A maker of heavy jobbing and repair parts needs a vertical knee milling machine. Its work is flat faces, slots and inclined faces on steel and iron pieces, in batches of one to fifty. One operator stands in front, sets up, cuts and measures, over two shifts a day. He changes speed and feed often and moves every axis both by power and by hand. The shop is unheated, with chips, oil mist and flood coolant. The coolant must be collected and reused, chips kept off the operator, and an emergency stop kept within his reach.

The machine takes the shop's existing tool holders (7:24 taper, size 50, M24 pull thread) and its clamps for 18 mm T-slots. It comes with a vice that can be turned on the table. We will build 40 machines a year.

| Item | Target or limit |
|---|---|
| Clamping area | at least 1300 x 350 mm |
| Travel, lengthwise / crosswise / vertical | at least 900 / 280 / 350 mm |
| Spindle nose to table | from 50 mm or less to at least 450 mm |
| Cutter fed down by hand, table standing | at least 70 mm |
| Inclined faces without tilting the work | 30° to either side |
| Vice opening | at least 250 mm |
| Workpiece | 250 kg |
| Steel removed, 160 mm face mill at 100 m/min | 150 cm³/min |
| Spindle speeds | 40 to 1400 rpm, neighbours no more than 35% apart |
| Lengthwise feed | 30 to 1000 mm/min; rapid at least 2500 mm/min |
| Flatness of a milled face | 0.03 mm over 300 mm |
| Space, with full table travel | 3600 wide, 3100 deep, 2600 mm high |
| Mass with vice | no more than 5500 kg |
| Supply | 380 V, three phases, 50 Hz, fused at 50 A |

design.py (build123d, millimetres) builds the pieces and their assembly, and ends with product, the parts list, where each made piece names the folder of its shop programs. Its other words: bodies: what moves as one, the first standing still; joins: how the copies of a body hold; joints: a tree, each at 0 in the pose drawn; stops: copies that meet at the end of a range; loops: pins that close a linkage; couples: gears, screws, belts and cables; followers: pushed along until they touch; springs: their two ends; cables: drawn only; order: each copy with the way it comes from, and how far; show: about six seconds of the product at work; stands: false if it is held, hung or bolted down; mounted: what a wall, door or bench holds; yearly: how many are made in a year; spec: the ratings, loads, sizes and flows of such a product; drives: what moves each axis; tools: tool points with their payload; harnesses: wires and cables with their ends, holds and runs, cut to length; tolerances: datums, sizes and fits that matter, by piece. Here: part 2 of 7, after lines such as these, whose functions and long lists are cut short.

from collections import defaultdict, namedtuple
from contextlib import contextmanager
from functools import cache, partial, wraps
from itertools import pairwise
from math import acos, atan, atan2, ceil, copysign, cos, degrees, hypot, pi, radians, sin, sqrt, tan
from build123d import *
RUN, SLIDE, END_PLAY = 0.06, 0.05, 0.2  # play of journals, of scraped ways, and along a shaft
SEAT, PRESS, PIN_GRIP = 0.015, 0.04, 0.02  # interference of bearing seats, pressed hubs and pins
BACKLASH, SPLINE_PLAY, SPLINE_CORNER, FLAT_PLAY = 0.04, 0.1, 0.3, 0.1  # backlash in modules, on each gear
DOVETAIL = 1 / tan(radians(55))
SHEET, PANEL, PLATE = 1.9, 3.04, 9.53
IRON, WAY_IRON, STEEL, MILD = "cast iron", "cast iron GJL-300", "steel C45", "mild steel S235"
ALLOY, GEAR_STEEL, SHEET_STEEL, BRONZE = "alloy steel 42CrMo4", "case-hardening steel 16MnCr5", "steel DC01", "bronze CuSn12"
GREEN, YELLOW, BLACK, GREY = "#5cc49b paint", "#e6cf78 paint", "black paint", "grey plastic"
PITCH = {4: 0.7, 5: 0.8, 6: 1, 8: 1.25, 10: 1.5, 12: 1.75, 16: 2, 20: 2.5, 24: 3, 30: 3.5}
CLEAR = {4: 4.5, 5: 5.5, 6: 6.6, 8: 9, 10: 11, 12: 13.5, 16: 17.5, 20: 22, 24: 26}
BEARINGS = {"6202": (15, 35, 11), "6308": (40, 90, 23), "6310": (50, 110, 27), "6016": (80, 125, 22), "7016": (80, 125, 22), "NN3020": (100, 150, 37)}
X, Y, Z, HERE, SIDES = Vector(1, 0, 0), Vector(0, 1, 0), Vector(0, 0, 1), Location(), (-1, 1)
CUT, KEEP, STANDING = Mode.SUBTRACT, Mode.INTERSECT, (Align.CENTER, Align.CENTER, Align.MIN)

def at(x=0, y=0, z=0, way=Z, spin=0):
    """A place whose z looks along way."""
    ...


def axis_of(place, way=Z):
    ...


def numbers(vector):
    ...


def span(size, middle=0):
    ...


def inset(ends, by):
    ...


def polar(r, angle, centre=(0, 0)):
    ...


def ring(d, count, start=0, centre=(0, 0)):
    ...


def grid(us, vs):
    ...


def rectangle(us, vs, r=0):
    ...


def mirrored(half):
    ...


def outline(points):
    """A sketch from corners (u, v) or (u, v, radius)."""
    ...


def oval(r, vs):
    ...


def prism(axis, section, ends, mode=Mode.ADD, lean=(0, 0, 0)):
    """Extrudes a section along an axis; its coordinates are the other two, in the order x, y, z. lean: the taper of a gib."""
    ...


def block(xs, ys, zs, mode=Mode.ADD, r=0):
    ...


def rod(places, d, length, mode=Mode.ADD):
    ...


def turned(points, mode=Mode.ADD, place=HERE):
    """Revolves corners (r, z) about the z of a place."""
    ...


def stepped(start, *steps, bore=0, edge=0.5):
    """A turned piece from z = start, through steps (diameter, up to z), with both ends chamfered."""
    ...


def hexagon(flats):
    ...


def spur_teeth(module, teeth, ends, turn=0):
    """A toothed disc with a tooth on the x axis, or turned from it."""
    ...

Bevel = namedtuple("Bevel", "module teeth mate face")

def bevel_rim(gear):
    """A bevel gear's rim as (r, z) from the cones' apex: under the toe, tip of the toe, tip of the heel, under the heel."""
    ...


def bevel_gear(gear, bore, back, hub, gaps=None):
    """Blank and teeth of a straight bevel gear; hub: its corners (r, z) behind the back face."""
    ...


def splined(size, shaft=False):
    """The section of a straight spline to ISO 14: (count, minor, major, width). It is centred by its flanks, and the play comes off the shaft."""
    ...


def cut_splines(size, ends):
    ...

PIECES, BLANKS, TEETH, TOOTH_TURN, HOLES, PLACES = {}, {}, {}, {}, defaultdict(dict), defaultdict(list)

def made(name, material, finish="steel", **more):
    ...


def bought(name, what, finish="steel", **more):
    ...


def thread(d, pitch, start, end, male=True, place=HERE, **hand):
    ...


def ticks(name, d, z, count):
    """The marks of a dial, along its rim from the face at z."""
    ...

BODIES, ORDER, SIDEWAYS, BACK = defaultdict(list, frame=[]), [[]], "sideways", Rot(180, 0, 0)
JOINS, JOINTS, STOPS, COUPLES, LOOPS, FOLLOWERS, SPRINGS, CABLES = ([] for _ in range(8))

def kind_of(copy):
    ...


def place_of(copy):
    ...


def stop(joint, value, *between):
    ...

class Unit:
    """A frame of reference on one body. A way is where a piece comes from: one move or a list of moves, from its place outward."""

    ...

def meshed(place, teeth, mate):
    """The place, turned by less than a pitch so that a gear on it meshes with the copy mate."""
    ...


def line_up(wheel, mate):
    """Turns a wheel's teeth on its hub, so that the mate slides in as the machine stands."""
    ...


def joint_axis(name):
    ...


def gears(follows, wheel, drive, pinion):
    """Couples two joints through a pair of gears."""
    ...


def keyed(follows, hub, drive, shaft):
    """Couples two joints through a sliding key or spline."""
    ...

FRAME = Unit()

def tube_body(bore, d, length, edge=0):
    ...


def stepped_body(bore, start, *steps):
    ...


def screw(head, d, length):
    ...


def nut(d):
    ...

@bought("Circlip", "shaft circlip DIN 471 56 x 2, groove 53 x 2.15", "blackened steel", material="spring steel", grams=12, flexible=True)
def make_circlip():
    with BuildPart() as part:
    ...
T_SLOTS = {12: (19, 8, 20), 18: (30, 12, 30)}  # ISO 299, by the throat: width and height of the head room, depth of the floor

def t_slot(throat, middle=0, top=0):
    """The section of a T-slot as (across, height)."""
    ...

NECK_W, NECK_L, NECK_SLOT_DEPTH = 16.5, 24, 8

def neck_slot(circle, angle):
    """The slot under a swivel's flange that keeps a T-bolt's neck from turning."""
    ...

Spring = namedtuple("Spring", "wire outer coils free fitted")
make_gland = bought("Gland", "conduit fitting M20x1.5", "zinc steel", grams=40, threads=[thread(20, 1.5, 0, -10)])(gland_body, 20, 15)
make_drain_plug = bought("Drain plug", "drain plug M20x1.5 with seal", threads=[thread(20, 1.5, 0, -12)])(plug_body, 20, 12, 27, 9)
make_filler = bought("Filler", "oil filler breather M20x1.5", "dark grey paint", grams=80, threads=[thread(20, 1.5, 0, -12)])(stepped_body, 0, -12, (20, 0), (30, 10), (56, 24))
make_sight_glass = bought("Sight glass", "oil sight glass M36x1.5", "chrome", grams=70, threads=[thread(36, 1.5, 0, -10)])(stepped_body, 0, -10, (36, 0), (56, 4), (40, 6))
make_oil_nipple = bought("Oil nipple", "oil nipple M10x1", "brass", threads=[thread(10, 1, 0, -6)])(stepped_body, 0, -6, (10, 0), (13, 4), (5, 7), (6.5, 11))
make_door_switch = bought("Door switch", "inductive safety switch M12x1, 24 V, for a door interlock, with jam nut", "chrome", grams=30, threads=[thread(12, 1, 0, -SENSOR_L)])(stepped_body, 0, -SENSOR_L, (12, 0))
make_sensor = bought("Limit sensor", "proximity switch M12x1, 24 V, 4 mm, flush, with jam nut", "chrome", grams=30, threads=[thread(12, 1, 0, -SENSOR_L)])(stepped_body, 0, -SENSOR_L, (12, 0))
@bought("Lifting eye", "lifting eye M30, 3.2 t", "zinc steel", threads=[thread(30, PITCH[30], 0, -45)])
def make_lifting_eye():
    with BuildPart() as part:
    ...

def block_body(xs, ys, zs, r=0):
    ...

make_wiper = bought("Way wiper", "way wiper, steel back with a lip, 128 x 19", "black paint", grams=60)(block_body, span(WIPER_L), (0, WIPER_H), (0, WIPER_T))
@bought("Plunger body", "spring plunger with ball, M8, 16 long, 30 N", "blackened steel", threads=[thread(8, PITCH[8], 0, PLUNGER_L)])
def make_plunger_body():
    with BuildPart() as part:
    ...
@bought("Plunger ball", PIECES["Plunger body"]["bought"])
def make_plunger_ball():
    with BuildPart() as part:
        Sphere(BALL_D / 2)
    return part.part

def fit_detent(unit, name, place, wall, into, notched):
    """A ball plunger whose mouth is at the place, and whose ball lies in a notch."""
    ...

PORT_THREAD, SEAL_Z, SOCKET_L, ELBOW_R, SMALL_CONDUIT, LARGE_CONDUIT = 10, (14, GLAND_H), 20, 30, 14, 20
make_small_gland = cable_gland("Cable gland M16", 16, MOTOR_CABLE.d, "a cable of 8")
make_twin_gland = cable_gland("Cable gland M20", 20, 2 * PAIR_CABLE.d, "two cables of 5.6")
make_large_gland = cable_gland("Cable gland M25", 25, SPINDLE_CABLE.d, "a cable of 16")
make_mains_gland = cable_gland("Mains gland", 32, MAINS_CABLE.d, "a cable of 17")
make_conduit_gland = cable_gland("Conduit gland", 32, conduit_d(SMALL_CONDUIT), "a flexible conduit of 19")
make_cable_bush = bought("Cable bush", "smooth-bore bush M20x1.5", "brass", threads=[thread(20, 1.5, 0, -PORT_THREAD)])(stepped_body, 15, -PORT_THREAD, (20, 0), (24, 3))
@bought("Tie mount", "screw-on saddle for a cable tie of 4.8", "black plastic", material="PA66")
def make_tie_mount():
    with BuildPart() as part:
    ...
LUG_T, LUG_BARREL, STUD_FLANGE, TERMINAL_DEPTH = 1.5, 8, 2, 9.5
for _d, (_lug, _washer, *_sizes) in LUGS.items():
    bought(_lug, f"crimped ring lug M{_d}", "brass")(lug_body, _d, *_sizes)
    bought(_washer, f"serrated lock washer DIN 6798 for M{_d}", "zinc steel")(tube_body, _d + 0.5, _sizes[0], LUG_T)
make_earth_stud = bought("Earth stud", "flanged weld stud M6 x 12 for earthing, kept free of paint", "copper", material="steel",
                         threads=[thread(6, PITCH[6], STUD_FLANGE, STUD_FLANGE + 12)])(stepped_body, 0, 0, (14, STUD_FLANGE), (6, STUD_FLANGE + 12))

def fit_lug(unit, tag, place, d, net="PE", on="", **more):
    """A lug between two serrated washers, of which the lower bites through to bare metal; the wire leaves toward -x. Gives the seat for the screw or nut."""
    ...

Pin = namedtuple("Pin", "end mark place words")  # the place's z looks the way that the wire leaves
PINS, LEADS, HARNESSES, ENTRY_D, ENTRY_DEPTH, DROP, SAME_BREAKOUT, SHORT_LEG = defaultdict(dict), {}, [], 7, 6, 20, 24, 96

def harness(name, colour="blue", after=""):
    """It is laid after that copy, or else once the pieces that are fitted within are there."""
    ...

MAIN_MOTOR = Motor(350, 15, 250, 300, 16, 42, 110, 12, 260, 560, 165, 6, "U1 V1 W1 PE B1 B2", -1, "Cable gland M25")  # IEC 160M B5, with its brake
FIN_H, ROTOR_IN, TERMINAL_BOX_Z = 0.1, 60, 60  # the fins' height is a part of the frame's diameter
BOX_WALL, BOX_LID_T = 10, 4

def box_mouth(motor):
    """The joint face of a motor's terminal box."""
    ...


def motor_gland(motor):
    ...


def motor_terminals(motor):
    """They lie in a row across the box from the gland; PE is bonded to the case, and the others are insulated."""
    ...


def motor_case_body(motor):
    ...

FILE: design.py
def key_section(motor, play=0):
    return rectangle(span(motor.key), (0, motor.shaft / 2 + 3 + play))


def motor_shaft_body(motor):
    with BuildPart() as part:
        stepped(-ROTOR_IN, (motor.shaft, motor.shaft_l), edge=1)
        prism("z", key_section(motor), (5, motor.shaft_l - 5))
    return part.part


def motor_kinds(title, what, motor, grams):
    return (bought(f"{title} case", what, GREEN, material="cast iron", grams=grams)(motor_case_body, motor),
            bought(f"{title} shaft", what)(motor_shaft_body, motor),
            bought(f"{title} lid", f"lid with gasket for a motor's terminal box, {motor.box} square", GREEN, material="aluminium")(block_body, span(motor.box), span(motor.box), (0, BOX_LID_T), 8))


@contextmanager
def motor_harness(unit, title, motor, cable, mm2, nets, terminal, *amps):
    """Gives the harness and the gland by which its cable leaves the terminal box; then the ring lugs are screwed down, and the lid goes on the box."""
    case, lugs = f"{title} case-1", [f"{title} {mark}" for mark in motor.marks.split()]
    frame, places, d = Unit(place_of(case), unit.body), motor_terminals(motor), motor.terminal
    frame.hole(case, places, d, TERMINAL_DEPTH, "tap")
    seats = [fit_lug(frame, lug, place * Rot(0, 0, 90 * motor.entry), d, net, case) for lug, place, net in zip(lugs, places, nets.split(), strict=True)]
    jacket = frame.frame * motor_gland(motor) * at(z=-BOX_WALL, way=-Z)
    LEADS["jacket"] = Pin("jacket", "", jacket, {"on": case, "by": "strip", "along": numbers(axis_of(jacket))})
    with harness(title) as loom:
        loom.cable_to_lugs(cable, mm2, nets, lugs, terminal, *amps)
        way_out = loom.port(frame, motor.gland, motor_gland(motor), case, BOX_WALL)[-1]
        loom.run("jacket", way_out, cut=BOX_WALL + sum(SEAL_Z) // 2)
        yield loom, way_out
    frame.fit_all(screw("ISO4762", d, 2 * d), seats, 30)
    frame.screws(box_mouth(motor), grid(*[span(motor.box - 13)] * 2), 4, [(frame.fit(f"{title} lid", box_mouth(motor), 30), BOX_LID_T)], case)


def bevel_body(gear, bore, back, hub, gaps=None, spline=None):
    with BuildPart() as part:
        bevel_gear(gear, bore, back, hub, gaps)
        if spline and spline[0] == 1:
            block(span(spline[3]), (spline[1] / 2, spline[2] / 2 + 1), (bevel_rim(gear)[0][1], hub[-1][1]))
        elif spline:
            prism("z", splined(spline), (0, hub[-1][1]), CUT)
    return part.part


BEVELS = {}


def bevel_kind(name, gear, *sizes, **more):
    TEETH[name], BEVELS[name] = gear[:2], (gear, *sizes)
    return made(name, GEAR_STEEL, **more)(bevel_body, gear, *sizes)


MITRE, MITRE_BORE, MITRE_BACK, MITRE_HUB_D, MITRE_END, MITRE_PIN = Bevel(3, 25, 25, 14), 20, 44, 36, 62, 53
make_mitre = bevel_kind("Mitre", MITRE, MITRE_BORE, MITRE_BACK, [(MITRE_HUB_D / 2, MITRE_BACK), (MITRE_HUB_D / 2, MITRE_END - END_PLAY)])


def dial_kind(name, bore, d, marks):
    """A feed dial; marks: how many to the turn."""
    ticks(name, d, 0, marks)
    return made(name, STEEL)(stepped_body, bore, 0, (d, 16), (d - 8, 20), (d - 2, 32), (d - 30, DIAL_L))


DIAL_L = 50
make_feed_dial = dial_kind("Feed dial", 25, 96, 60)


def lead_screw(turning, screw_copy, slide, nut_copy, pitch, travels=False):
    """A screw that moves its nut, or travels through it."""
    left = PIECES[kind_of(screw_copy)]["threads"][0].get("left", False)
    sense = round(joint_axis(turning).dot(joint_axis(slide))) * (1 if travels else -1) * (-1 if left else 1)
    COUPLES.append({"follows": turning, "drive": slide, "ratio": sense * 360 / pitch, "between": [screw_copy, nut_copy], **({"left": True} if left else {})})


Gib = namedtuple("Gib", "axis face thick ends")  # face: two corners on the way; thick: across it at the first end; it tapers 1:100
GIB_OUT, AXES = 15, {"x": (X, Y, Z), "y": (Y, X, Z), "z": (Z, X, Y)}


def gib_wedge(gib, mode):
    along, u, v = AXES[gib.axis]
    lean = -(u * gib.thick[0] + v * gib.thick[1]).normalized() / (100 if gib.ends[1] > gib.ends[0] else -100)
    prism(gib.axis, [(a + k * gib.thick[0], b + k * gib.thick[1]) for k in SIDES for a, b in gib.face[::k]], gib.ends, mode, lean)


def gib_body(gib):
    with BuildPart() as part:
        prism(gib.axis, [*gib.face, *[(a + gib.thick[0], b + gib.thick[1]) for a, b in gib.face[::-1]]], gib.ends)
        gib_wedge(gib, KEEP)
    return part.part


def hex_ended_body(flats, length, start, *steps):
    """A turned piece that ends in a hexagon."""
    with BuildPart() as part:
        stepped(start, *steps)
        prism("z", hexagon(flats), (steps[-1][1], steps[-1][1] + length))
    return part.part


make_collar_screw = bought("Collar screw", "collar screw M10, 30 long, collar 26", "blackened steel", threads=[thread(10, PITCH[10], 0, -30)])(hex_ended_body, 13, 6, -30, (10, 0), (26, 4))


def fit_gib(unit, name, gib, slide):
    """A taper gib, set and locked between two collar screws."""
    made(name, WAY_IRON)(gib_body, gib)
    along, u, v = AXES[gib.axis]
    length, thick = gib.ends[0] - gib.ends[1], u * gib.thick[0] + v * gib.thick[1]
    out, middle = along * (length / abs(length)), sum((u * a + v * b for a, b in gib.face), Vector()) / 2
    unit.fit(name, way=out * (abs(length) + 10))
    for end, way, gap, thinner in ((gib.ends[0], out, GIB_OUT, 0), (gib.ends[1], -out, 0, abs(length) / 100)):
        place = at(*(middle + along * end + thick + thick.normalized() * (10 - thinner)), way)
        unit.hole(slide, place * Pos(0, 0, -gap), 10, 33, "tap")
        unit.fit("Collar screw", place, 35)


def spring_body(spring):
    with BuildPart() as part:
        path = Edge.make_helix((spring.fitted - spring.wire) / spring.coils, spring.fitted - spring.wire, (spring.outer - spring.wire) / 2, (0, 0, spring.wire / 2))
        sweep(Plane(path @ 0, z_dir=path % 0) * Face(Wire.make_circle(spring.wire / 2)), path, is_frenet=True)
    return part.part


# A crank or handwheel idles on its shaft's end; pushed in against a spring, its slot takes a cross pin. z from the dial
SHAFT_D, HAND_PIN_Z, HAND_PUSH, HAND_STEP_Z, HAND_STUB_D, HAND_HUB_D, HAND_HUB_Z = 25, 8, 12, 26, 16, 44, (14, 76)
HAND_SLOT, HAND_SPRING = 8.4, Spring(1.6, 23, 5, 45, 30)
make_hand_spring = bought("Declutch spring", f"compression spring 1.6 x 23, free length {HAND_SPRING.free}", material="spring steel")(spring_body, HAND_SPRING)


def hand_end(z):
    return (SHAFT_D - RUN, z + HAND_STEP_Z), (HAND_STUB_D - RUN, z + HAND_HUB_Z[1])


def hand_hub():
    rod(at(z=HAND_HUB_Z[0]), HAND_HUB_D, HAND_HUB_Z[1] - HAND_HUB_Z[0])
    rod(HERE, HAND_STUB_D, HAND_HUB_Z[1], CUT)
    rod(HERE, SHAFT_D, HAND_STEP_Z + HAND_SPRING.fitted, CUT)
    block(span(2 * HAND_HUB_D), span(HAND_SLOT), (0, HAND_PIN_Z + 4 + HAND_PUSH), CUT)


def fit_hand_end(slide, turning, shaft, z, name=None, title=""):
    """The dial and cross pin on a shaft's end, and the crank or wheel that is named."""
    turning.set_screw(z - 9, 6, SHAFT_D - RUN, 66, turning.fit("Feed dial", at(z=z - DIAL_L)))
    pin = turning.pin(at(20, 0, z + HAND_PIN_Z, X), 8, 40, shaft)
    if name:
        spring = turning.fit("Declutch spring", at(z=z + HAND_STEP_Z), 80)
        hand = Unit(turning.frame, slide.body).joint(title or name.lower(), "turn-slide", at(z=z), {"slide": [-HAND_PUSH, 0]}, holds_by="hand")
        hub = hand.fit(name, way=100)
        stop(f"{hand.body}.slide", 0, hub, turning.screw_in("Collar screw", at(z=z + HAND_HUB_Z[1]), shaft, 33, "tap"))
        stop(f"{hand.body}.slide", -HAND_PUSH, hub, pin)
        SPRINGS.append({"copy": spring, "from": [turning.body, turning.point(0, 0, z + HAND_STEP_Z)], "to": [hand.body, hand.point(0, 0, HAND_STEP_Z + HAND_SPRING.fitted)]})
        return hand, hub


def dogs(d, ends, count=3, play=0.5):
    """Cuts the gaps between the dogs of a clutch or coupling."""
    for k in range(count):
        middle, half = 360 * (k + 0.5) / count, 90 / count + play / 2
        prism("z", [(0, 0), polar(d, middle - half), polar(d, middle + half)], ends, CUT)


# ================================================================ Sliding gears, for both gearboxes

# pitch: from rim to rim of a cluster; the fixed wheels are two gaps narrower
Gearing = namedtuple("Gearing", "spline pitch gap seat_d flats collar_d groove_d hub_d hub_l screw")
LIGHT = Gearing((8, 42, 46, 8), 28, 1.5, 64, 58, 72, 56, 68, 16, 8)
HEAVY = Gearing((8, 52, 58, 10), 28, 1.5, 76, 69, 77, 66, 84, 16, 8)
FINE = Gearing((6, 16, 20, 4), 13, 1, 30, 27, 30, 24, 34, 12, 6)
FORK_T, FORK_PLAY, COLLAR_T = 7.94, 0.36, 4
GROOVE_Z = -COLLAR_T - (FORK_T + FORK_PLAY) / 2


def spline_tip(size):
    return size[2] - 2 * SPLINE_CORNER


def wheel_body(box, module, teeth, turn=0):
    face = box.pitch - 2 * box.gap
    with BuildPart() as part:
        spur_teeth(module, teeth, (0, face), turn)
        rod(at(way=-Z), min(box.hub_d, module * (teeth - 3)), box.hub_l)
        prism("z", splined(box.spline), (-box.hub_l, face), CUT)
    return part.part


def cluster_body(box, module, teeth, rims):
    """The smallest gear of a cluster, with the groove for the fork and the seat for the rims."""
    end = (1 + rims) * box.pitch
    with BuildPart() as part:
        rod(at(z=box.pitch), box.seat_d + PRESS, end - box.pitch)
        prism("z", hexagon(box.flats - FLAT_PLAY), (box.pitch, end), KEEP)
        spur_teeth(module, teeth, (0, box.pitch))
        stepped(2 * GROOVE_Z, (box.collar_d, 2 * GROOVE_Z + COLLAR_T), (box.groove_d, -COLLAR_T), (box.collar_d, 0), edge=0)
        prism("z", splined(box.spline), (2 * GROOVE_Z, end), CUT)
    return part.part


def rim_body(box, module, teeth):
    with BuildSketch() as seat:
        add(outline(hexagon(box.flats)))
        Circle(box.seat_d / 2, mode=KEEP)
    with BuildPart() as part:
        spur_teeth(module, teeth, (0, box.pitch))
        prism("z", seat.sketch, (0, box.pitch), CUT)
    return part.part


def gear_shaft_body(box, number, length, splined_to, rear=(0, 0), front=0):
    """A splined shaft between two bearings. rear: a stub (diameter, length) for the coupling; front: the length of a splined stub."""
    bore, _, width = BEARINGS[number]
    steps = [(rear[0], -width)] * (rear[1] > 0) + [(bore + SEAT, 0), (spline_tip(box.spline), length), (bore + SEAT, length + width)]
    with BuildPart() as part:
        stepped(-width - rear[1], *steps, *[(spline_tip(LIGHT.spline), length + width + front)] * (front > 0), edge=1)
        cut_splines(box.spline, (0, splined_to))
        if front:
            cut_splines(LIGHT.spline, (length + width, length + width + front))
    return part.part


GEARINGS = {}


def gear_kind(name, body, box, module, teeth, *more):
    made(name, GEAR_STEEL)(body, box, module, teeth, *more)
    TEETH[name], GEARINGS[name] = (module, teeth), box
    return name


def fit_wheel(unit, title, box, module, teeth, z, way):
    """A fixed wheel whose teeth are centred at z, held along its splines by a set screw."""
    start = z - box.pitch / 2 + box.gap
    wheel = unit.fit(gear_kind(f"{title} {teeth}", wheel_body, box, module, teeth), at(z=start), way)
    unit.set_screw(start - box.hub_l / 2, box.screw, spline_tip(box.spline), box.hub_d, wheel)
    return wheel


def fit_wheels(unit, title, box, module, counts, z, way):
    """The mates of a cluster's small, large and middle gear, three pitches apart about z."""
    return [fit_wheel(unit, title, box, module, teeth, z + 3 * k * box.pitch, way) for k, teeth in zip((-1, 0, 1), counts)]


def fit_cluster(unit, title, box, module, counts, z, way):
    """A cluster of small, large and middle gear on its splines; the large one is centred at z."""
    name, stroke = f"{title.lower()} cluster", 2 * box.pitch
    cluster = unit.joint(name, "slide", at(z=z - 1.5 * box.pitch), [-stroke, stroke * (len(counts) - 2)])
    with cluster.bench(name, Z * way):
        sleeve = cluster.fit(gear_kind(f"{title} cluster", cluster_body, box, module, counts[0], len(counts) - 1))
        rims = [cluster.fit(gear_kind(f"{title} rim {teeth}", rim_body, box, module, teeth), at(z=k * box.pitch), press=sleeve) for k, teeth in enumerate(counts[1:], 1)]
    return [sleeve, *rims]


def change_gears(cluster, wheels):
    """Gives the pair that is in mesh."""
    for gear, wheel in list(zip(cluster, wheels))[::2]:
        line_up(wheel, gear)
    return cluster[1], wheels[1]


@contextmanager
def geared_shaft(box, name, kind, place, number, length, plate, housing, way, relief=2):
    """A shaft that gets its gears and both bearings on the bench, and is then set into the bearing plate."""
    _, d, width = BEARINGS[number]
    unit = box.joint(name, "hinge", box.frame.inverse() * place)
    with box.bench(name, way):
        shaft = unit.fit(kind)
        yield unit
        for z, travel, seat, mouth in ((-width, -150, plate, HERE), (length, 150, housing, at(z=length, way=-Z))):
            unit.bearing(number, z, shaft, box.body, seat, travel)
            unit.hole(seat, mouth, d, width + END_PLAY * (travel > 0), "bore")
    unit.hole(plate, at(z=-width), round(0.78 * d), relief, "bore")


def fork_body(box, reach, hub_d, bore):
    """A shift fork from its rod, at the origin, to a cluster's groove on the x axis."""
    jaw = box.groove_d / 2 + 3
    with BuildPart() as part:
        rod(at(z=-FORK_T / 2), hub_d, FORK_T)
        prism("z", [(0, -hub_d / 2), (reach - jaw / 3, -jaw), (reach - jaw / 3, jaw), (0, hub_d / 2)], span(FORK_T))
        rod(at(reach, 0, -FORK_T), box.groove_d + 1, 2 * FORK_T, CUT)
        rod(at(z=-FORK_T), bore, 2 * FORK_T, CUT)
    return part.part


def in_groove(fork, title):
    """A fork takes its cluster along."""
    keyed(f"{title.lower()} cluster", f"{title} cluster-1", f"{title.lower()} fork", fork)


def fork_level(box, z):
    return z - 1.5 * box.pitch + GROOVE_Z


# ================================================================ Base and column

BASE_X, BASE_Y, BASE_H, TRAY_Z, TRAY_RIM, TANK_WALL = span(850), (-556, 984), 110, 70, 28, 14
PAD_Z, LIFT_Y, LIFT_PAD_D, WELL_D = 80, -320, 250, 70
PUMP_SPOT, PUMP_Z, PUMP_HOLE, STRAINER_SPOTS, STRAINER_D = (230, 885), 140, 100, [(-250, -180), (250, -180), (-150, 885)], 136
LEVELLERS, ANCHORS = grid(span(730), (-496, 924)), grid((-310, 310), (-496,)) + grid((-365, 365), (860,))
COLUMN_BOLTS, COLUMN_FOOT = grid(span(560), (235, 465, 695)), 40

WALL, COLUMN_Y, COLUMN_TOP = 18, (60, 800), 2190
COLUMN_SIDE = [(345, BASE_H), (345, 1020), (325, 1060), (235, COLUMN_TOP, 110)]
COLUMN_PLAN = [(250, COLUMN_Y[0], 40), (345, 140, 40), (345, COLUMN_Y[1], 25)]
WAY_HALF, WAY_LAND, WAY_DEPTH, WAY_TOP, WAY_PAD_HALF, CHIN_Z = 192, 5, 50, 1360, 137, 1620
HEAD_Z, FLANGE_D, FLANGE_Y, NECK_D, NECK_END = 1935, 630, (-280, -190), 500, 130
SPIGOT_D, RECESS_Y, RING_SLOT_D = 450, -180, 566
SUMP_Z, ROOM_Y, RIB_Y, EYE_BOSS_D = 1090, 80, (660, 685), 64
HATCH_Z, RIB_R, PLATE_R, HATCH_R, REAR_COVER_R = (1330, HEAD_Z), 168, 208, 212, 240
SIDE_PAD_X, SIDE_PAD_Y, SIDE_PAD_Z, SIDE_PAD_RIM = 302, (195, 687), (1358, 1772), 27
NICHE_X, NICHE_Y, NICHE_Z = (190, COLUMN_SIDE[0][0]), (187, 739), (201, 978)
SHOULDER_PORT = at(-NICHE_X[1], 300, 1046, -X)
GEAR_PAD_X, GEAR_PAD_Z = -200, ((250, 284), (710, 746), (900, 936))
OUTPUT_BEARING_Y, OIL_PUMP_SPOT, OIL_RETURN_D, OIL_INLET_Y, SPRAY_Z = -222, (245, 1120), 25, 300, 2135


def column_side(z, side=-1, y=0):
    """A place on the column's sloping flank."""
    (x0, z0), (x1, z1, _) = COLUMN_SIDE[2:]
    return at(side * (x0 + (x1 - x0) * (z - z0) / (z1 - z0)), y, z, X * side)


OIL_FITTINGS = [(name, column_side(z - 40, side, y) * Pos(0, 40 * side, 0)) for name, side, y, z in (
    ("Drain plug", -1, 595, 1312), ("Filler", -1, 530, 1234), ("Sight glass", -1, 530, 1129), ("Sight glass", -1, 218, 1942), ("Drain plug", 1, 740, 1104))]


@made("Base", IRON, GREEN)
def make_base():
    tray, pad_x, pad_y = [inset(ends, TRAY_RIM) for ends in (BASE_X, BASE_Y)], span(700), (-10, COLUMN_Y[1] + 10)
    with BuildPart() as part:
        block(BASE_X, BASE_Y, (0, BASE_H), r=20)
        block(*tray, (TRAY_Z, BASE_H), CUT, r=20)
        block(pad_x, pad_y, (TRAY_Z, BASE_H), r=30)
        rod(at(*PUMP_SPOT, TRAY_Z), PUMP_HOLE + 40, PUMP_Z - TRAY_Z)
        # The coolant tank, with its ribs and posts
        block(*tray, (TANK_WALL, TRAY_Z - TANK_WALL), CUT, r=20)
        block(inset(pad_x, 30), inset(pad_y, 30), (TANK_WALL, BASE_H - WALL), CUT, r=20)
        block(span(280), (200, 660), (TRAY_Z, BASE_H), CUT, r=60)
        for x in span(2 * NICHE_X[0] - WALL):
            block(span(TANK_WALL, x), (-440, 0), (0, TRAY_Z))
            block(span(TANK_WALL, x), (0, 720), (0, BASE_H))
        rod([at(*spot) for spot in COLUMN_BOLTS], 64, BASE_H)
        rod([at(*spot) for spot in LEVELLERS + ANCHORS], 50, PAD_Z)
        turned([(0, 0), (70, 0), (70, 40), (LIFT_PAD_D / 2, 45), (LIFT_PAD_D / 2, PAD_Z), (0, PAD_Z)], place=at(0, LIFT_Y))
        rod(at(0, LIFT_Y), WELL_D, PAD_Z, CUT)
        rod([at(*spot, TRAY_Z - TANK_WALL) for spot in [PUMP_SPOT, *STRAINER_SPOTS]], PUMP_HOLE, PUMP_Z, CUT)
    return part.part


@made("Strainer", SHEET_STEEL, BLACK)
def make_strainer():
    with BuildPart() as part:
        rod(HERE, STRAINER_D, SHEET)
        rod([at(*spot) for spot in ring(28, 6) + ring(56, 12) + ring(84, 18)], 6, SHEET, CUT)
    return part.part


def way_half(y):
    """Half the width of the column's dovetail."""
    return WAY_HALF - (y - WAY_LAND) * DOVETAIL


def column_shell(wall):
    """The column's trunk, or with a wall its inside."""
    with BuildPart() as part:
        prism("y", mirrored([(x - wall, z - wall * bool(r), *[size - wall for size in r]) for x, z, *r in COLUMN_SIDE]), COLUMN_Y)
        (x0, _, r0), (x1, y1, r1), (_, y2, r2) = COLUMN_PLAN
        prism("z", mirrored([(x0 - wall / 2, ROOM_Y if wall else COLUMN_Y[0], r0), (x1 - wall, y1 + wall / 2, r1), (x1 - wall, y2 - wall, r2)]), (BASE_H, COLUMN_TOP), KEEP)
    return part.part


def neck(wall, back):
    """The cone that carries the head, with the chin under it."""
    front = RECESS_Y + wall if wall else FLANGE_Y[1]
    radius = lambda y: (FLANGE_D + (NECK_D - FLANGE_D) * (y - FLANGE_Y[1]) / (NECK_END - FLANGE_Y[1])) / 2 - wall
    with BuildPart() as part:
        prism("y", rectangle(span(490 - 2 * wall), (CHIN_Z + wall, HEAD_Z), 40 - wall), (front, back))
        prism("z", mirrored([(120 - wall, front), (260 - wall, front + 140), (260 - wall, back)]), (CHIN_Z, HEAD_Z), KEEP)
        turned([(0, front), (radius(front), front), (radius(back), back), (0, back)], place=at(z=HEAD_Z, way=Y))
    return part.part


@made("Column", WAY_IRON, GREEN)
def make_column():
    inside, swivel, floor = column_shell(WALL), at(z=HEAD_Z, way=Y), SUMP_Z - WALL
    rooms = [Pos(0, 0, SUMP_Z) * Box(800, 2000, 1200, align=STANDING), Pos(0, 0, BASE_H) * Box(2 * (NICHE_X[0] - WALL), 2000, floor - BASE_H, align=STANDING),
             *[Pos(side * (NICHE_X[0] + 100), 0, BASE_H + COLUMN_FOOT) * Box(200, 2000, floor - BASE_H - COLUMN_FOOT, align=STANDING) for side in SIDES]]
    with BuildPart() as part:
        prism("z", mirrored([(WAY_HALF, 0), (WAY_HALF, WAY_LAND), (way_half(WAY_DEPTH), WAY_DEPTH), (way_half(WAY_DEPTH), COLUMN_Y[0])]), (BASE_H, WAY_TOP))
        prism("y", mirrored([(WAY_HALF, BASE_H), (WAY_HALF, WAY_TOP - WAY_HALF + WAY_PAD_HALF), (WAY_PAD_HALF, WAY_TOP)]), (0, COLUMN_Y[0]), KEEP)
        block(span(2 * WAY_PAD_HALF), (6, COLUMN_Y[0]), (WAY_TOP, CHIN_Z))
        add([column_shell(0), neck(0, NECK_END)])
        rod(swivel * Pos(0, 0, FLANGE_Y[0]), FLANGE_D, FLANGE_Y[1] - FLANGE_Y[0])
        prism("x", rectangle(SIDE_PAD_Y, SIDE_PAD_Z, 25), span(2 * SIDE_PAD_X))
        rod([place * Pos(0, 0, -WALL) for _, place in OIL_FITTINGS], 62, WALL)
        rod(SHOULDER_PORT * Pos(0, 0, -2 * WALL), 40, 2 * WALL)
        # Gear room, foot and two switchgear niches; a rib carries the gearbox
        add([inside & room for room in rooms], mode=CUT)
        add(neck(WALL, ROOM_Y - 45), mode=CUT)
        block(span(200), (ROOM_Y - 45, ROOM_Y + 20), (BASE_H, floor), CUT, r=15)
        add(inside & Solid.make_box(800, RIB_Y[1] - RIB_Y[0], 1200, Plane((-400, RIB_Y[0], SUMP_Z))))
        rod(at(0, sum(RIB_Y) / 2, COLUMN_TOP, -Z), EYE_BOSS_D, 66)
        prism("y", oval(RIB_R, HATCH_Z), RIB_Y, CUT)
        prism("y", oval(HATCH_R, HATCH_Z), (RIB_Y[1], COLUMN_Y[1]), CUT)
        for zs in GEAR_PAD_Z:
            block((GEAR_PAD_X, -NICHE_X[0]), inset(NICHE_Y, 10), zs)
        for side in SIDES:
            prism("y", rectangle(span(70, side * OIL_PUMP_SPOT[0]), (SUMP_Z, SUMP_Z + 50), 10), RIB_Y, CUT)
            prism("x", rectangle(inset(SIDE_PAD_Y, SIDE_PAD_RIM), inset(SIDE_PAD_Z, SIDE_PAD_RIM), 10), sorted((side * 220, side * SIDE_PAD_X)), CUT)
            prism("x", rectangle(NICHE_Y, NICHE_Z, 20), sorted((side * 300, side * NICHE_X[1])), CUT)
            rod(at(side * 110, ROOM_Y, CHIN_Z + WALL + 25, -Y), 50, 60, CUT)
        # The head's seat, its ring T-slot (ISO 299) and the boss of the output shaft
        nose = OUTPUT_BEARING_Y - BEARINGS["6310"][2] - 5
        turned([(0, FLANGE_Y[0]), (SPIGOT_D / 2, FLANGE_Y[0]), (SPIGOT_D / 2, RECESS_Y), (80, RECESS_Y), (80, nose), (50, nose), (50, OUTPUT_BEARING_Y), (60, OUTPUT_BEARING_Y),
                (60, RECESS_Y + WALL), (100, RECESS_Y + WALL), (100, ROOM_Y), (0, ROOM_Y)], CUT, swivel)
        turned(t_slot(18, RING_SLOT_D / 2), CUT, at(0, FLANGE_Y[0], HEAD_Z, -Y))
    return part.part

def fit_frame():
    base = FRAME.fit("Base")
    FRAME.hole(base, [at(*spot, PAD_Z) for spot in ANCHORS], CLEAR[20], PAD_Z)
    FRAME.hole(base, [at(*spot, PAD_Z) for spot in LEVELLERS], 20, 40, "port")
    FRAME.hole(base, [at(*spot, 0, -Z) for spot in LEVELLERS], CLEAR[20], PAD_Z - 40, "flat")
    FRAME.fit_all(nut(20), [at(*spot, PAD_Z) for spot in LEVELLERS], 50)
    FRAME.fit_all(screw("ISO4017", 20, 100), [at(*spot, 100) for spot in LEVELLERS], 110)
    for spot in STRAINER_SPOTS:
        strainer = FRAME.fit("Strainer", at(*spot, TRAY_Z))
        FRAME.screws(at(*spot, TRAY_Z), ring(STRAINER_D - 16, 2), 6, [(strainer, SHEET)], base, wall=TANK_WALL)
    column = FRAME.fit("Column")
    for side in SIDES:
        FRAME.screws(at(z=BASE_H), [spot for spot in COLUMN_BOLTS if side * spot[0] > 0], 24, [(column, COLUMN_FOOT)], base, head="ISO4017", then=[Z * 80, X * side * 250])
    FRAME.hole(column, at(RING_SLOT_D / 2, FLANGE_Y[0], HEAD_Z, -Y), 40, T_SLOTS[18][2], "flat")  # lets the T-bolts in, outside their swing
    FRAME.hole(column, at(0, RECESS_Y, HEAD_Z - (SPIGOT_D - OIL_RETURN_D) / 2 + 0.5, -Y), OIL_RETURN_D, WALL)  # drains the head into the neck
    FRAME.screw_in("Lifting eye", at(0, sum(RIB_Y) / 2, COLUMN_TOP), column, 52, "tap")
    for name, place in OIL_FITTINGS:
        FRAME.screw_in(name, place, column, WALL + 10)


# ================================================================ Spindle gearbox: 23/47, then 3 x 3 x 2 sliding gears

SHAFT_Z, SHAFT_L = (1280, 1420, 1555, 1735, HEAD_Z), RIB_Y[0] - ROOM_Y
SHAFT_BEARINGS = ("6308", "6308", "6308", "6310", "6310")
INPUT_AT, RANGE_AT, FIRST_AT, SECOND_AT = 45, 125, 258, 478  # along the shafts, from the rib
BEARING_PLATE_T, PLUG_D, PLUG_T, MITRE_STUB = 18, 70, 10, 100
COUPLING_D, COUPLING_HUB, COUPLING_GAP, INPUT_STUB_D = 105, 56, 28, 38
COUPLING_Y = RIB_Y[1] + BEARING_PLATE_T + 2
MOTOR_Y, BELL_D = COUPLING_Y + COUPLING_HUB + COUPLING_GAP + MAIN_MOTOR.shaft_l, 350
MAIN_MOTOR_PLACE = at(0, MOTOR_Y, SHAFT_Z[0], -Y, 90)


def hatch_screws(r):
    return [polar(r, a, (0, HATCH_Z[a < 180])) for a in (20, 65, 115, 160, 200, 245, 295, 340)] + grid((-r, r), (1530, 1790))


def shaft_place(k):
    return at(0, RIB_Y[0], SHAFT_Z[k], -Y)


@made("Bearing plate", IRON, GREEN)
def make_bearing_plate():
    with BuildPart() as part:
        prism("y", oval(RIB_R - RUN / 2, HATCH_Z), RIB_Y)
        prism("y", oval(PLATE_R, HATCH_Z), (RIB_Y[1], RIB_Y[1] + BEARING_PLATE_T))
    return part.part


@made("Rear cover", IRON, GREEN)
def make_rear_cover():
    bell = at(0, COLUMN_Y[1], SHAFT_Z[0], Y)
    with BuildPart() as part:
        prism("y", oval(REAR_COVER_R + 10, HATCH_Z), (COLUMN_Y[1], COLUMN_Y[1] + WALL))
        rod(bell, BELL_D, MOTOR_Y - COLUMN_Y[1])
        rod(bell, MAIN_MOTOR.spigot, MOTOR_Y - COLUMN_Y[1], CUT)
    return part.part


def coupling_body(bore, motor=None):
    with BuildPart() as part:
        stepped(0, (COUPLING_D, COUPLING_HUB + COUPLING_GAP - 2), bore=bore, edge=0)
        dogs(COUPLING_D, (COUPLING_HUB, COUPLING_HUB + COUPLING_GAP), play=0.2)
        if motor:
            prism("z", key_section(motor, 0.3), (0, COUPLING_HUB), CUT)
    return part.part


COUPLING = "flexible claw coupling with its spider, 105 x 140, 310 Nm"
make_motor_claws = bought("Motor claws", COUPLING, grams=2800)(coupling_body, MAIN_MOTOR.shaft, MAIN_MOTOR)
make_input_claws = bought("Input claws", COUPLING, grams=2800)(coupling_body, INPUT_STUB_D)
make_main_motor_case, make_main_motor_shaft, make_main_motor_lid = motor_kinds("Main motor", "three-phase brake motor 380 V 11 kW 1460 rpm, flange 350, spring brake 150 Nm", MAIN_MOTOR, 118000)
make_input_shaft = made("Input shaft", ALLOY)(gear_shaft_body, LIGHT, "6308", SHAFT_L, 2 * INPUT_AT, (INPUT_STUB_D - RUN, COUPLING_Y + COUPLING_HUB - RIB_Y[0] - BEARINGS["6308"][2]))
make_light_shaft = made("Light shaft", ALLOY)(gear_shaft_body, LIGHT, "6308", SHAFT_L, SHAFT_L)
make_heavy_shaft = made("Heavy shaft", ALLOY)(gear_shaft_body, HEAVY, "6310", SHAFT_L, SHAFT_L)
make_output_shaft = made("Output shaft", ALLOY)(gear_shaft_body, HEAVY, "6310", RIB_Y[0] - OUTPUT_BEARING_Y, RANGE_AT + HEAVY.pitch, (0, 0), MITRE_STUB)
make_way_plug = made("Way plug", MILD)(tube_body, 0, PLUG_D + PRESS, PLUG_T, 1)


def fit_gearbox():
    names = ("input shaft", "second shaft", "third shaft", "fourth shaft", "output shaft")
    kinds = ("Input shaft", "Light shaft", "Light shaft", "Heavy shaft", "Output shaft")
    rear = at(y=RIB_Y[1], way=Y, spin=180)

    def shaft(k, *mesh):
        place = meshed(shaft_place(k), *mesh) if mesh else shaft_place(k) * Rot(0, 0, 180 / HEAD_MITRE.teeth)
        way = [-Y * LIGHT.pitch, *[-Z * 8, -Y * 80] * (k == 0), X * 400]
        return geared_shaft(FRAME, names[k], kinds[k], place, SHAFT_BEARINGS[k], RIB_Y[0] - (OUTPUT_BEARING_Y if k == 4 else ROOM_Y), plate, "Column-1", way, 2 if k else 30)

    with FRAME.bench("gearbox", Y * 1150):
        plate = FRAME.fit("Bearing plate")
        with shaft(4) as output:
            range_wheels = [fit_wheel(output, "Range wheel", HEAVY, 4, teeth, RANGE_AT - back, -200) for teeth, back in ((31, 0), (78, 3 * HEAVY.pitch))][::-1]
        with shaft(3, 69, range_wheels[1]) as unit:
            ranges = fit_cluster(unit, "Range", HEAVY, 4, (22, 69), RANGE_AT, -200)
            seconds = fit_cluster(unit, "Second", HEAVY, 4, (37, 66, 52), SECOND_AT, 250)
        with shaft(2, 24, seconds[1]) as unit:
            first_wheels = fit_wheels(unit, "First wheel", LIGHT, 3, (63, 53, 58), FIRST_AT, 500)
            second_wheels = fit_wheels(unit, "Second wheel", LIGHT, 4, (53, 24, 38), SECOND_AT, 300)
        with shaft(1, 37, first_wheels[1]) as unit:
            input_wheel = fit_wheel(unit, "Input wheel", LIGHT, 4, 47, INPUT_AT, -100)
            firsts = fit_cluster(unit, "First", LIGHT, 3, (27, 37, 32), FIRST_AT, 450)
        with shaft(0, 23, input_wheel) as unit:
            pinion = fit_wheel(unit, "Input wheel", LIGHT, 4, 23, INPUT_AT, -200)
        claws = unit.fit("Input claws", at(z=RIB_Y[0] - COUPLING_Y, way=-Z), 60)
        unit.cross_pin(RIB_Y[0] - COUPLING_Y - COUPLING_HUB / 2, 12, COUPLING_D, claws, "Input shaft-1")
    FRAME.screws(rear, hatch_screws(PLATE_R - 16), 12, [(plate, BEARING_PLATE_T)], "Column-1", wall=RIB_Y[1] - RIB_Y[0])
    for z in SHAFT_Z[:3]:
        FRAME.hole("Column-1", at(0, ROOM_Y, z, Y), PLUG_D, ROOM_Y, "bore")
        FRAME.fit("Way plug", at(0, 1 + 6 * (z > WAY_TOP), z, Y), -30, press="Column-1")
    fit_shift_forks(plate)

    cover = FRAME.fit("Rear cover", way=Y * 200)
    FRAME.screws(Pos(0, COLUMN_Y[1] - RIB_Y[1]) * rear, hatch_screws(REAR_COVER_R - 6), 12, [(cover, WALL)], "Column-1", wall=WALL)
    rotor = FRAME.joint("main motor", "hinge", Pos(0, MOTOR_Y - RIB_Y[0]) * unit.frame * Rot(0, 0, 60))
    with FRAME.bench("main motor", Y * 200):
        case, rotor_shaft = FRAME.copy("Main motor case", MAIN_MOTOR_PLACE), rotor.copy("Main motor shaft")
        FRAME.step([case, rotor_shaft], Y * 200)
        hub = rotor.fit("Motor claws", at(z=MAIN_MOTOR.shaft_l - COUPLING_HUB), 70, press=rotor_shaft)
    FRAME.screws(at(0, MOTOR_Y, SHAFT_Z[0], Y), ring(MAIN_MOTOR.circle, 4, 45), MAIN_MOTOR.screw, [(case, MAIN_MOTOR.flange_t)], cover, head="ISO4017", then=SIDEWAYS)
    keyed("main motor", hub, names[0], claws)
    pairs = (pinion, input_wheel), change_gears(firsts, first_wheels), change_gears(seconds, second_wheels)[::-1], change_gears(ranges, range_wheels)
    for k, (driver, driven) in enumerate(pairs):
        gears(names[k], driver, names[k + 1], driven)
    return output


# ================================================================ Speed box: dial, ring and knob each shift one cluster

SPEED_BOX_X, SPEED_BOX_Y, SPEED_BOX_Z, LEFT_LAMP_FOOT = -385, (235, 680), (1390, 1730), (-353, 360, 1775)
SELECTOR, SELECTOR_DISC_X, STOP_PEG_R = (565, 1558), -262, 60
BUTTON_Y, BUTTON_Z, BUTTON_POCKET = 375, [1436 + 62 * k for k in range(5)], (70, 304, 58)
ROD_X, ROD_D, TUBE_D, TUBE_COLLAR_D, SHIFT_PIN_D, LEVER_W, LEVER_PITCH = -185, 20, 30, 52, 12, 28, 10
DETENT_Y, SHIFT_STROKE = SELECTOR[0] - 15, 2 * LIGHT.pitch
Shift = namedtuple("Shift", "title box shaft station rod_z stem_d control control_d control_x positions")
SHIFTS = (Shift("Range", HEAVY, 3, RANGE_AT, 1715, 36, "Speed dial", 180, 20, (0, 1)),
          Shift("First", LIGHT, 1, FIRST_AT, 1450, 25, "Speed ring", 100, 40, (-1, 0, 1)),
          Shift("Second", HEAVY, 3, SECOND_AT, 1660, 16, "Speed knob", 100, 70, (-1, 0, 1)))


def fork_y(shift):
    return RIB_Y[0] - fork_level(shift.box, shift.station)


def lever_reach(shift):
    return abs(shift.rod_z - SELECTOR[1]) + 7


def shift_angles(shift):
    return [round(degrees(atan2(k * SHIFT_STROKE, sqrt(lever_reach(shift) ** 2 - (k * SHIFT_STROKE) ** 2))), 2) for k in shift.positions]


@made("Shift rod", STEEL)
def make_shift_rod():
    with BuildPart() as part:
        stepped(ROOM_Y - 15, (ROD_D - RUN, RIB_Y[0]), (ROD_D + PRESS, RIB_Y[1] + BEARING_PLATE_T), edge=1)
        for y in (DETENT_Y + k * SHIFT_STROKE for k in (-1, 0, 1)):
            turned([(ROD_D / 2, y - 2.6), (ROD_D / 2 - 2.6, y), (ROD_D / 2, y + 2.6)], CUT)
    return part.part


def shift_tube_body(shift):
    """Along y, from the middle of the groove for the lever's pin."""
    fork, groove = fork_y(shift) - SELECTOR[0], SHIFT_PIN_D / 2 + 0.1
    with BuildPart() as part:
        stepped(min(round(fork) - 8, -40), (TUBE_D, -24), (TUBE_COLLAR_D, -groove), (TUBE_D, groove), (TUBE_COLLAR_D, 12), *[(TUBE_D, round(fork) + 8)] * (fork > 0), bore=ROD_D)
    return part.part


def lever_body(reach, hub_d, bore, width=LEVER_W, thickness=PLATE):
    with BuildPart() as part:
        block((0, reach), span(width), (0, thickness))
        rod(HERE, hub_d, thickness)
        rod(at(reach), width, thickness)
        rod(HERE, bore, thickness, CUT)
    return part.part


def knob_body(d, bore, height, flutes):
    with BuildPart() as part:
        turned([(bore / 2, 0), (d / 2, 0), (d / 2, height, 4), (bore / 2, height)])
        rod([at(*spot) for spot in ring(d + 8, flutes, 180 / flutes)], 18, height, CUT)
    return part.part


def dial_plate_body(d, bore, height):
    with BuildPart() as part:
        turned([(bore / 2, 0), (d / 2, 0), (d / 2, 5), (bore / 2 + 16, 7), (bore / 2 + 16, height), (bore / 2, height)])
    return part.part


@made("Speed box", IRON, GREEN)
def make_speed_box():
    stem, (wide, high, deep), wall = at(SPEED_BOX_X, *SELECTOR, X), BUTTON_POCKET, 10
    with BuildPart() as part:
        prism("x", rectangle(SPEED_BOX_Y, SPEED_BOX_Z, 20), (SPEED_BOX_X, -SIDE_PAD_X))
        fillet(part.faces().sort_by(Axis.X)[0].edges(), 6)
        prism("x", rectangle(SIDE_PAD_Y, SIDE_PAD_Z, 25), (-SIDE_PAD_X - WALL, -SIDE_PAD_X))
        rod(at(*LEFT_LAMP_FOOT[:2], SPEED_BOX_Z[1]), 56, LEFT_LAMP_FOOT[2] - SPEED_BOX_Z[1])
        prism("x", rectangle(inset(SPEED_BOX_Y, 14), inset(SPEED_BOX_Z, 14), 10), (SPEED_BOX_X + 14, -SIDE_PAD_X), CUT)
        block((SPEED_BOX_X + wall, SPEED_BOX_X + deep + 14), span(wide + 2 * wall, BUTTON_Y), inset(SPEED_BOX_Z, wall))
        prism("x", rectangle(span(wide, BUTTON_Y), span(high, BUTTON_Z[2]), 10), (SPEED_BOX_X, SPEED_BOX_X + deep), CUT)
        rod(stem, 64, SELECTOR_DISC_X - SPEED_BOX_X)
        rod(at(SELECTOR_DISC_X, *SELECTOR, -X), 2 * STOP_PEG_R + 30, 20)
    return part.part


@made("Side cover", IRON, GREEN)
def make_side_cover():
    with BuildPart() as part:
        prism("x", rectangle(SIDE_PAD_Y, SIDE_PAD_Z, 25), (SIDE_PAD_X, SIDE_PAD_X + WALL))
    return part.part


def fit_shift_forks(plate):
    for shift in SHIFTS[::-1]:
        title, towards = shift.title, Vector(-ROD_X, 0, SHAFT_Z[shift.shaft] - shift.rod_z)
        made(f"{title} shift tube", STEEL)(shift_tube_body, shift)
        made(f"{title} fork", MILD)(fork_body, shift.box, towards.length, TUBE_COLLAR_D, TUBE_D + 0.2)
        slider = FRAME.joint(f"{title.lower()} fork", "slide", at(ROD_X, SELECTOR[0], shift.rod_z, Y), [SHIFT_STROKE * shift.positions[0], SHIFT_STROKE])
        with FRAME.bench(f"{title.lower()} fork", [-towards * 0.4, Vector(-250, 0, -0.3 * (shift.rod_z - SELECTOR[1]))]):
            tube = slider.fit(f"{title} shift tube")
            fork = slider.fit(f"{title} fork", at(z=fork_y(shift) - SELECTOR[0], spin=-degrees(atan2(towards.Z, towards.X))), 40 if fork_y(shift) > SELECTOR[0] else -40, weld=tube)
        rear = at(ROD_X, RIB_Y[1] + BEARING_PLATE_T, shift.rod_z, Y)
        FRAME.hole(plate, rear, ROD_D, BEARING_PLATE_T, "ream")
        FRAME.hole("Column-1", at(ROD_X, RIB_Y[1], shift.rod_z, Y), ROD_D, RIB_Y[1] - RIB_Y[0], "ream")
        FRAME.hole("Column-1", at(ROD_X, ROOM_Y, shift.rod_z, Y), ROD_D, 15, "flat")
        shift_rod = FRAME.fit("Shift rod", at(ROD_X, 0, shift.rod_z, Y), 750, press="Column-1")
        DETENTS[title] = fit_detent(slider, f"{title.lower()} detent", at(-ROD_D / 2, 0, DETENT_Y - SELECTOR[0], -X), (TUBE_COLLAR_D - ROD_D) / 2, tube, shift_rod)
        in_groove(fork, title)


DETENTS = {}


def fit_speed_box():
    spots = grid((*inset(SIDE_PAD_Y, 15), sum(SIDE_PAD_Y) / 2), inset(SIDE_PAD_Z, 15)) + [(SIDE_PAD_Y[0] + 15, sum(SIDE_PAD_Z) / 2)]
    with FRAME.bench("speed box", -X * 250):
        box = FRAME.fit("Speed box")
        FRAME.hole(box, at(SPEED_BOX_X, *SELECTOR, -X), SHIFTS[0].stem_d, SELECTOR_DISC_X - SPEED_BOX_X, "bore")
        for k, shift in enumerate(SHIFTS):
            title, name, up, angles = shift.title, shift.control.lower(), shift.rod_z > SELECTOR[1], shift_angles(shift)
            inner, outer = SPEED_BOX_X - SELECTOR_DISC_X - LEVER_PITCH * (k + 1), SHIFTS[k - 1].control_x * (k > 0) + 0.5
            made(f"{title} stem", STEEL)(tube_body, SHIFTS[k + 1].stem_d if k < 2 else 0, shift.stem_d - RUN, shift.control_x - inner, 0.5)
            made(f"{title} lever", MILD)(lever_body, lever_reach(shift), shift.stem_d + 20, shift.stem_d)
            made(shift.control, STEEL, "blackened steel")(*((knob_body, shift.control_d, shift.stem_d, shift.control_x - outer, 12) if k else (dial_plate_body, shift.control_d, shift.stem_d, shift.control_x - outer)))
            place = at(SPEED_BOX_X, *SELECTOR, -X, -90 if up else 90)
            control = FRAME.joint(name, "hinge", place, [angles[0], angles[-1]], holds_by=DETENTS[title])
            with control.bench(name, -Z * 250):
                stem = control.fit(f"{title} stem", at(z=inner))
                lever = control.fit(f"{title} lever", at(z=inner), -30, weld=stem)
                length = 60 - LEVER_PITCH * k
                control.peg(at(lever_reach(shift), 0, inner, -Z), SHIFT_PIN_D, length, PLATE, lever)
            for angle, side in ((angles[0], -1), (angles[-1], 1)):
                spot = Rot(0, 0, angle) * Pos(sqrt(STOP_PEG_R ** 2 - (LEVER_W / 2 + 5) ** 2), side * (LEVER_W / 2 + 5), SPEED_BOX_X - SELECTOR_DISC_X)
                stop(name, angle, lever, FRAME.peg(place * spot * Rot(180, 0, 0), 10, 20 + LEVER_PITCH * k, 11, box))
            knob = control.fit(shift.control, at(z=outer), 100)
            control.set_screw(shift.control_x - 7 - 3 * k, 8 if k else 6, shift.stem_d - RUN, shift.control_d if k else shift.stem_d + 32, knob)
            LOOPS.append({"between": [f"{title.lower()} fork", name], "type": "slot", "at": control.point(lever_reach(shift), 0, inner - length + 15), "axis": [1, 0, 0], "along": [0, 0, 1]})
        ticks("Speed dial", SHIFTS[0].control_d, 0, 18)
        FRAME.peg(at(SPEED_BOX_X, SELECTOR[0], SELECTOR[1] + SHIFTS[0].control_d / 2 + 6, -X), 6, 16, 10, box)
    for side, cover in ((-1, box), (1, FRAME.fit("Side cover", way=X * 100))):
        FRAME.screws(at(side * SIDE_PAD_X, way=X * side), [(y, side * z) for y, z in spots], 10, [(cover, WALL)], "Column-1", sink=10.5)


# ================================================================ Head, quill and spindle; z from the swivel axis

SWIVEL, QUILL_STROKE, SPINDLE_Y = 45, 80, -450
HEAD_X, HEAD_FRONT, HEAD_BOX_Z, HEAD_FLANGE_T, SPIGOT_L = span(284), -600, (-310, 290), 40, 22
HEAD_PAD_X, HEAD_PAD_Y, QUILL_D, QUILL_Z, QUILL_FLAT = span(140), -632, 190, (-352, 52), 76
HEAD_BOLTS, HEAD_STOP_R = (50, 130, 230, 310), 205
# Spindle nose 7:24 no. 50 to ISO 297
NOSE_Z, NOSE_D, NOSE_L, GAUGE_D, TAPER_L, SPINDLE_BORE, NOSE_CIRCLE, KEY_W, KEY_H, KEY_R, KEY_SCREW_R = -390, 128.57, 30, 69.85, 101.6, 29, 101.6, 25.4, 12.5, (36.5, 62.5), 49.5
NOSE_BEARING_Z, UPPER_BEARING_Z, SPINDLE_TOP = -345, -10, 330
RETAINER_H = 28  # stands above the quill, and keeps the mitres' oil out of the greased bearings
HEAD_MITRE, SLEEVE_BEARING_Z, TOP_BORE, TOP_BORE_Z, TOP_COVER_Z, CAP_TOP = Bevel(6, 38, 38, 42), (150, 268), 250, 70, 330, 405
CROWN, SWIVEL_PINION, SWIVEL_Y = Bevel(3, 120, 18, 25), Bevel(3, 18, 120, 25), -218
QUILL_SCREW_Y, QUILL_MITRE_Z, QUILL_PITCH, QUILL_NUT_Z, QUILL_BOSS_X = -590, -236, 4, (-70, -30), 150
FRONT_BLOCK_Z, FRONT_BLOCK_T, FRONT_RIDGE, SCALE_Z, BADGE_Z = (QUILL_Z[0], -227), 22, (34, 24), (-226, 12), (17, 217)
COTTER_D, COTTER_L, COTTER_FLAT, COTTER_AT = 20, 35, 8, QUILL_D / 2 * cos(pi / 4)
NOSE_NUT_Z, UPPER_NUT_Z = NOSE_BEARING_Z + BEARINGS["NN3020"][2], UPPER_BEARING_Z + 2 * BEARINGS["7016"][2]
GUARD_BAR_X, GUARD_PAD_Y, GUARD_PIVOT_Y, GUARD_PIVOT_Z, LINK_L, LINK_W, LINK_T, LINK_RISE = (195, 220), -346, -364, (-165, -55), 400, 24, 6.35, 45
GUARD_HALF, GUARD_WING, GUARD_Y, GUARD_Z, WINDOW_X, WINDOW_Z, WINDOW_T = 270, 60, -715, (-63, 305), span(342), (1, 250), 4.76


def quill_windows():
    """The openings of the quill's bore: for the mitre behind it, and for the nut in front."""
    with BuildPart() as part:
        rod(at(y=SPINDLE_Y + QUILL_FLAT, way=Y), TOP_BORE, 200)
        prism("y", rectangle(span(64), (QUILL_NUT_Z[0] - QUILL_STROKE, QUILL_NUT_Z[1]), 10), (HEAD_PAD_Y, SPINDLE_Y))
    return part.part


@made("Head", WAY_IRON, GREEN)
def make_head():
    face = FLANGE_Y[0] - HEAD_FLANGE_T
    with BuildPart() as part:
        prism("z", mirrored([(HEAD_X[1], HEAD_FRONT, 40), (HEAD_X[1], face)]), HEAD_BOX_Z)
        turned([(0, FLANGE_Y[0] + SPIGOT_L), ((SPIGOT_D - RUN) / 2 - 2, FLANGE_Y[0] + SPIGOT_L), ((SPIGOT_D - RUN) / 2, FLANGE_Y[0] + SPIGOT_L - 2), ((SPIGOT_D - RUN) / 2, FLANGE_Y[0]),
                (FLANGE_D / 2, FLANGE_Y[0]), (FLANGE_D / 2, face, 8), (262, face), (130, face - 50), (0, face - 50)], place=at(way=Y))
        rod(at(0, SPINDLE_Y, QUILL_Z[0]), QUILL_D + 60, HEAD_BOX_Z[0] - QUILL_Z[0])
        block(HEAD_PAD_X, (HEAD_PAD_Y, SPINDLE_Y), (QUILL_Z[0], HEAD_BOX_Z[1]))
        rod(at(0, QUILL_SCREW_Y, QUILL_MITRE_Z, X), 76, QUILL_BOSS_X)
        for side in SIDES:
            block(sorted(side * x for x in inset(GUARD_BAR_X, -2)), (GUARD_PAD_Y, face), inset(GUARD_PIVOT_Z, -25))
        # The quill's bore and the room of the mitres
        turned([(0, QUILL_Z[0]), (QUILL_D / 2, QUILL_Z[0]), (QUILL_D / 2, QUILL_Z[1]), (TOP_BORE / 2 - 4, QUILL_Z[1] + 6),
                (TOP_BORE / 2 - 4, TOP_BORE_Z), (TOP_BORE / 2, TOP_BORE_Z), (TOP_BORE / 2, HEAD_BOX_Z[1]), (0, HEAD_BOX_Z[1])], CUT, at(y=SPINDLE_Y))
        add(quill_windows(), mode=CUT)
        for angle in HEAD_BOLTS:
            prism("y", neck_slot(RING_SLOT_D, angle), (FLANGE_Y[0] - NECK_SLOT_DEPTH, FLANGE_Y[0]), CUT)
        prism("y", rectangle((-44, MITRE_END), (QUILL_MITRE_Z - MITRE_END, QUILL_MITRE_Z + 52), 10), (HEAD_PAD_Y, QUILL_SCREW_Y + 41), CUT)
    return part.part


@made("Quill", ALLOY, threads=[thread(130, 2, UPPER_NUT_Z - 2, QUILL_Z[1], False)])
def make_quill():
    with BuildPart() as part:
        stepped(QUILL_Z[0], (QUILL_D - SLIDE, QUILL_Z[1]), edge=1.5)
        for d, start, end in ((BEARINGS["NN3020"][1], QUILL_Z[0], NOSE_NUT_Z), (136, NOSE_NUT_Z, -150), (110, -150, UPPER_BEARING_Z),
                              (BEARINGS["7016"][1], UPPER_BEARING_Z, UPPER_NUT_Z), (130, UPPER_NUT_Z - 2, QUILL_Z[1])):
            rod(at(z=start), d, end - start, CUT)
        block(span(QUILL_D), (QUILL_FLAT, QUILL_D), (-TOP_BORE / 2, QUILL_Z[1]), CUT)  # clears the mitre
    return part.part


def taper(depth):
    return GAUGE_D / 2 - depth * 7 / 48, NOSE_Z + depth
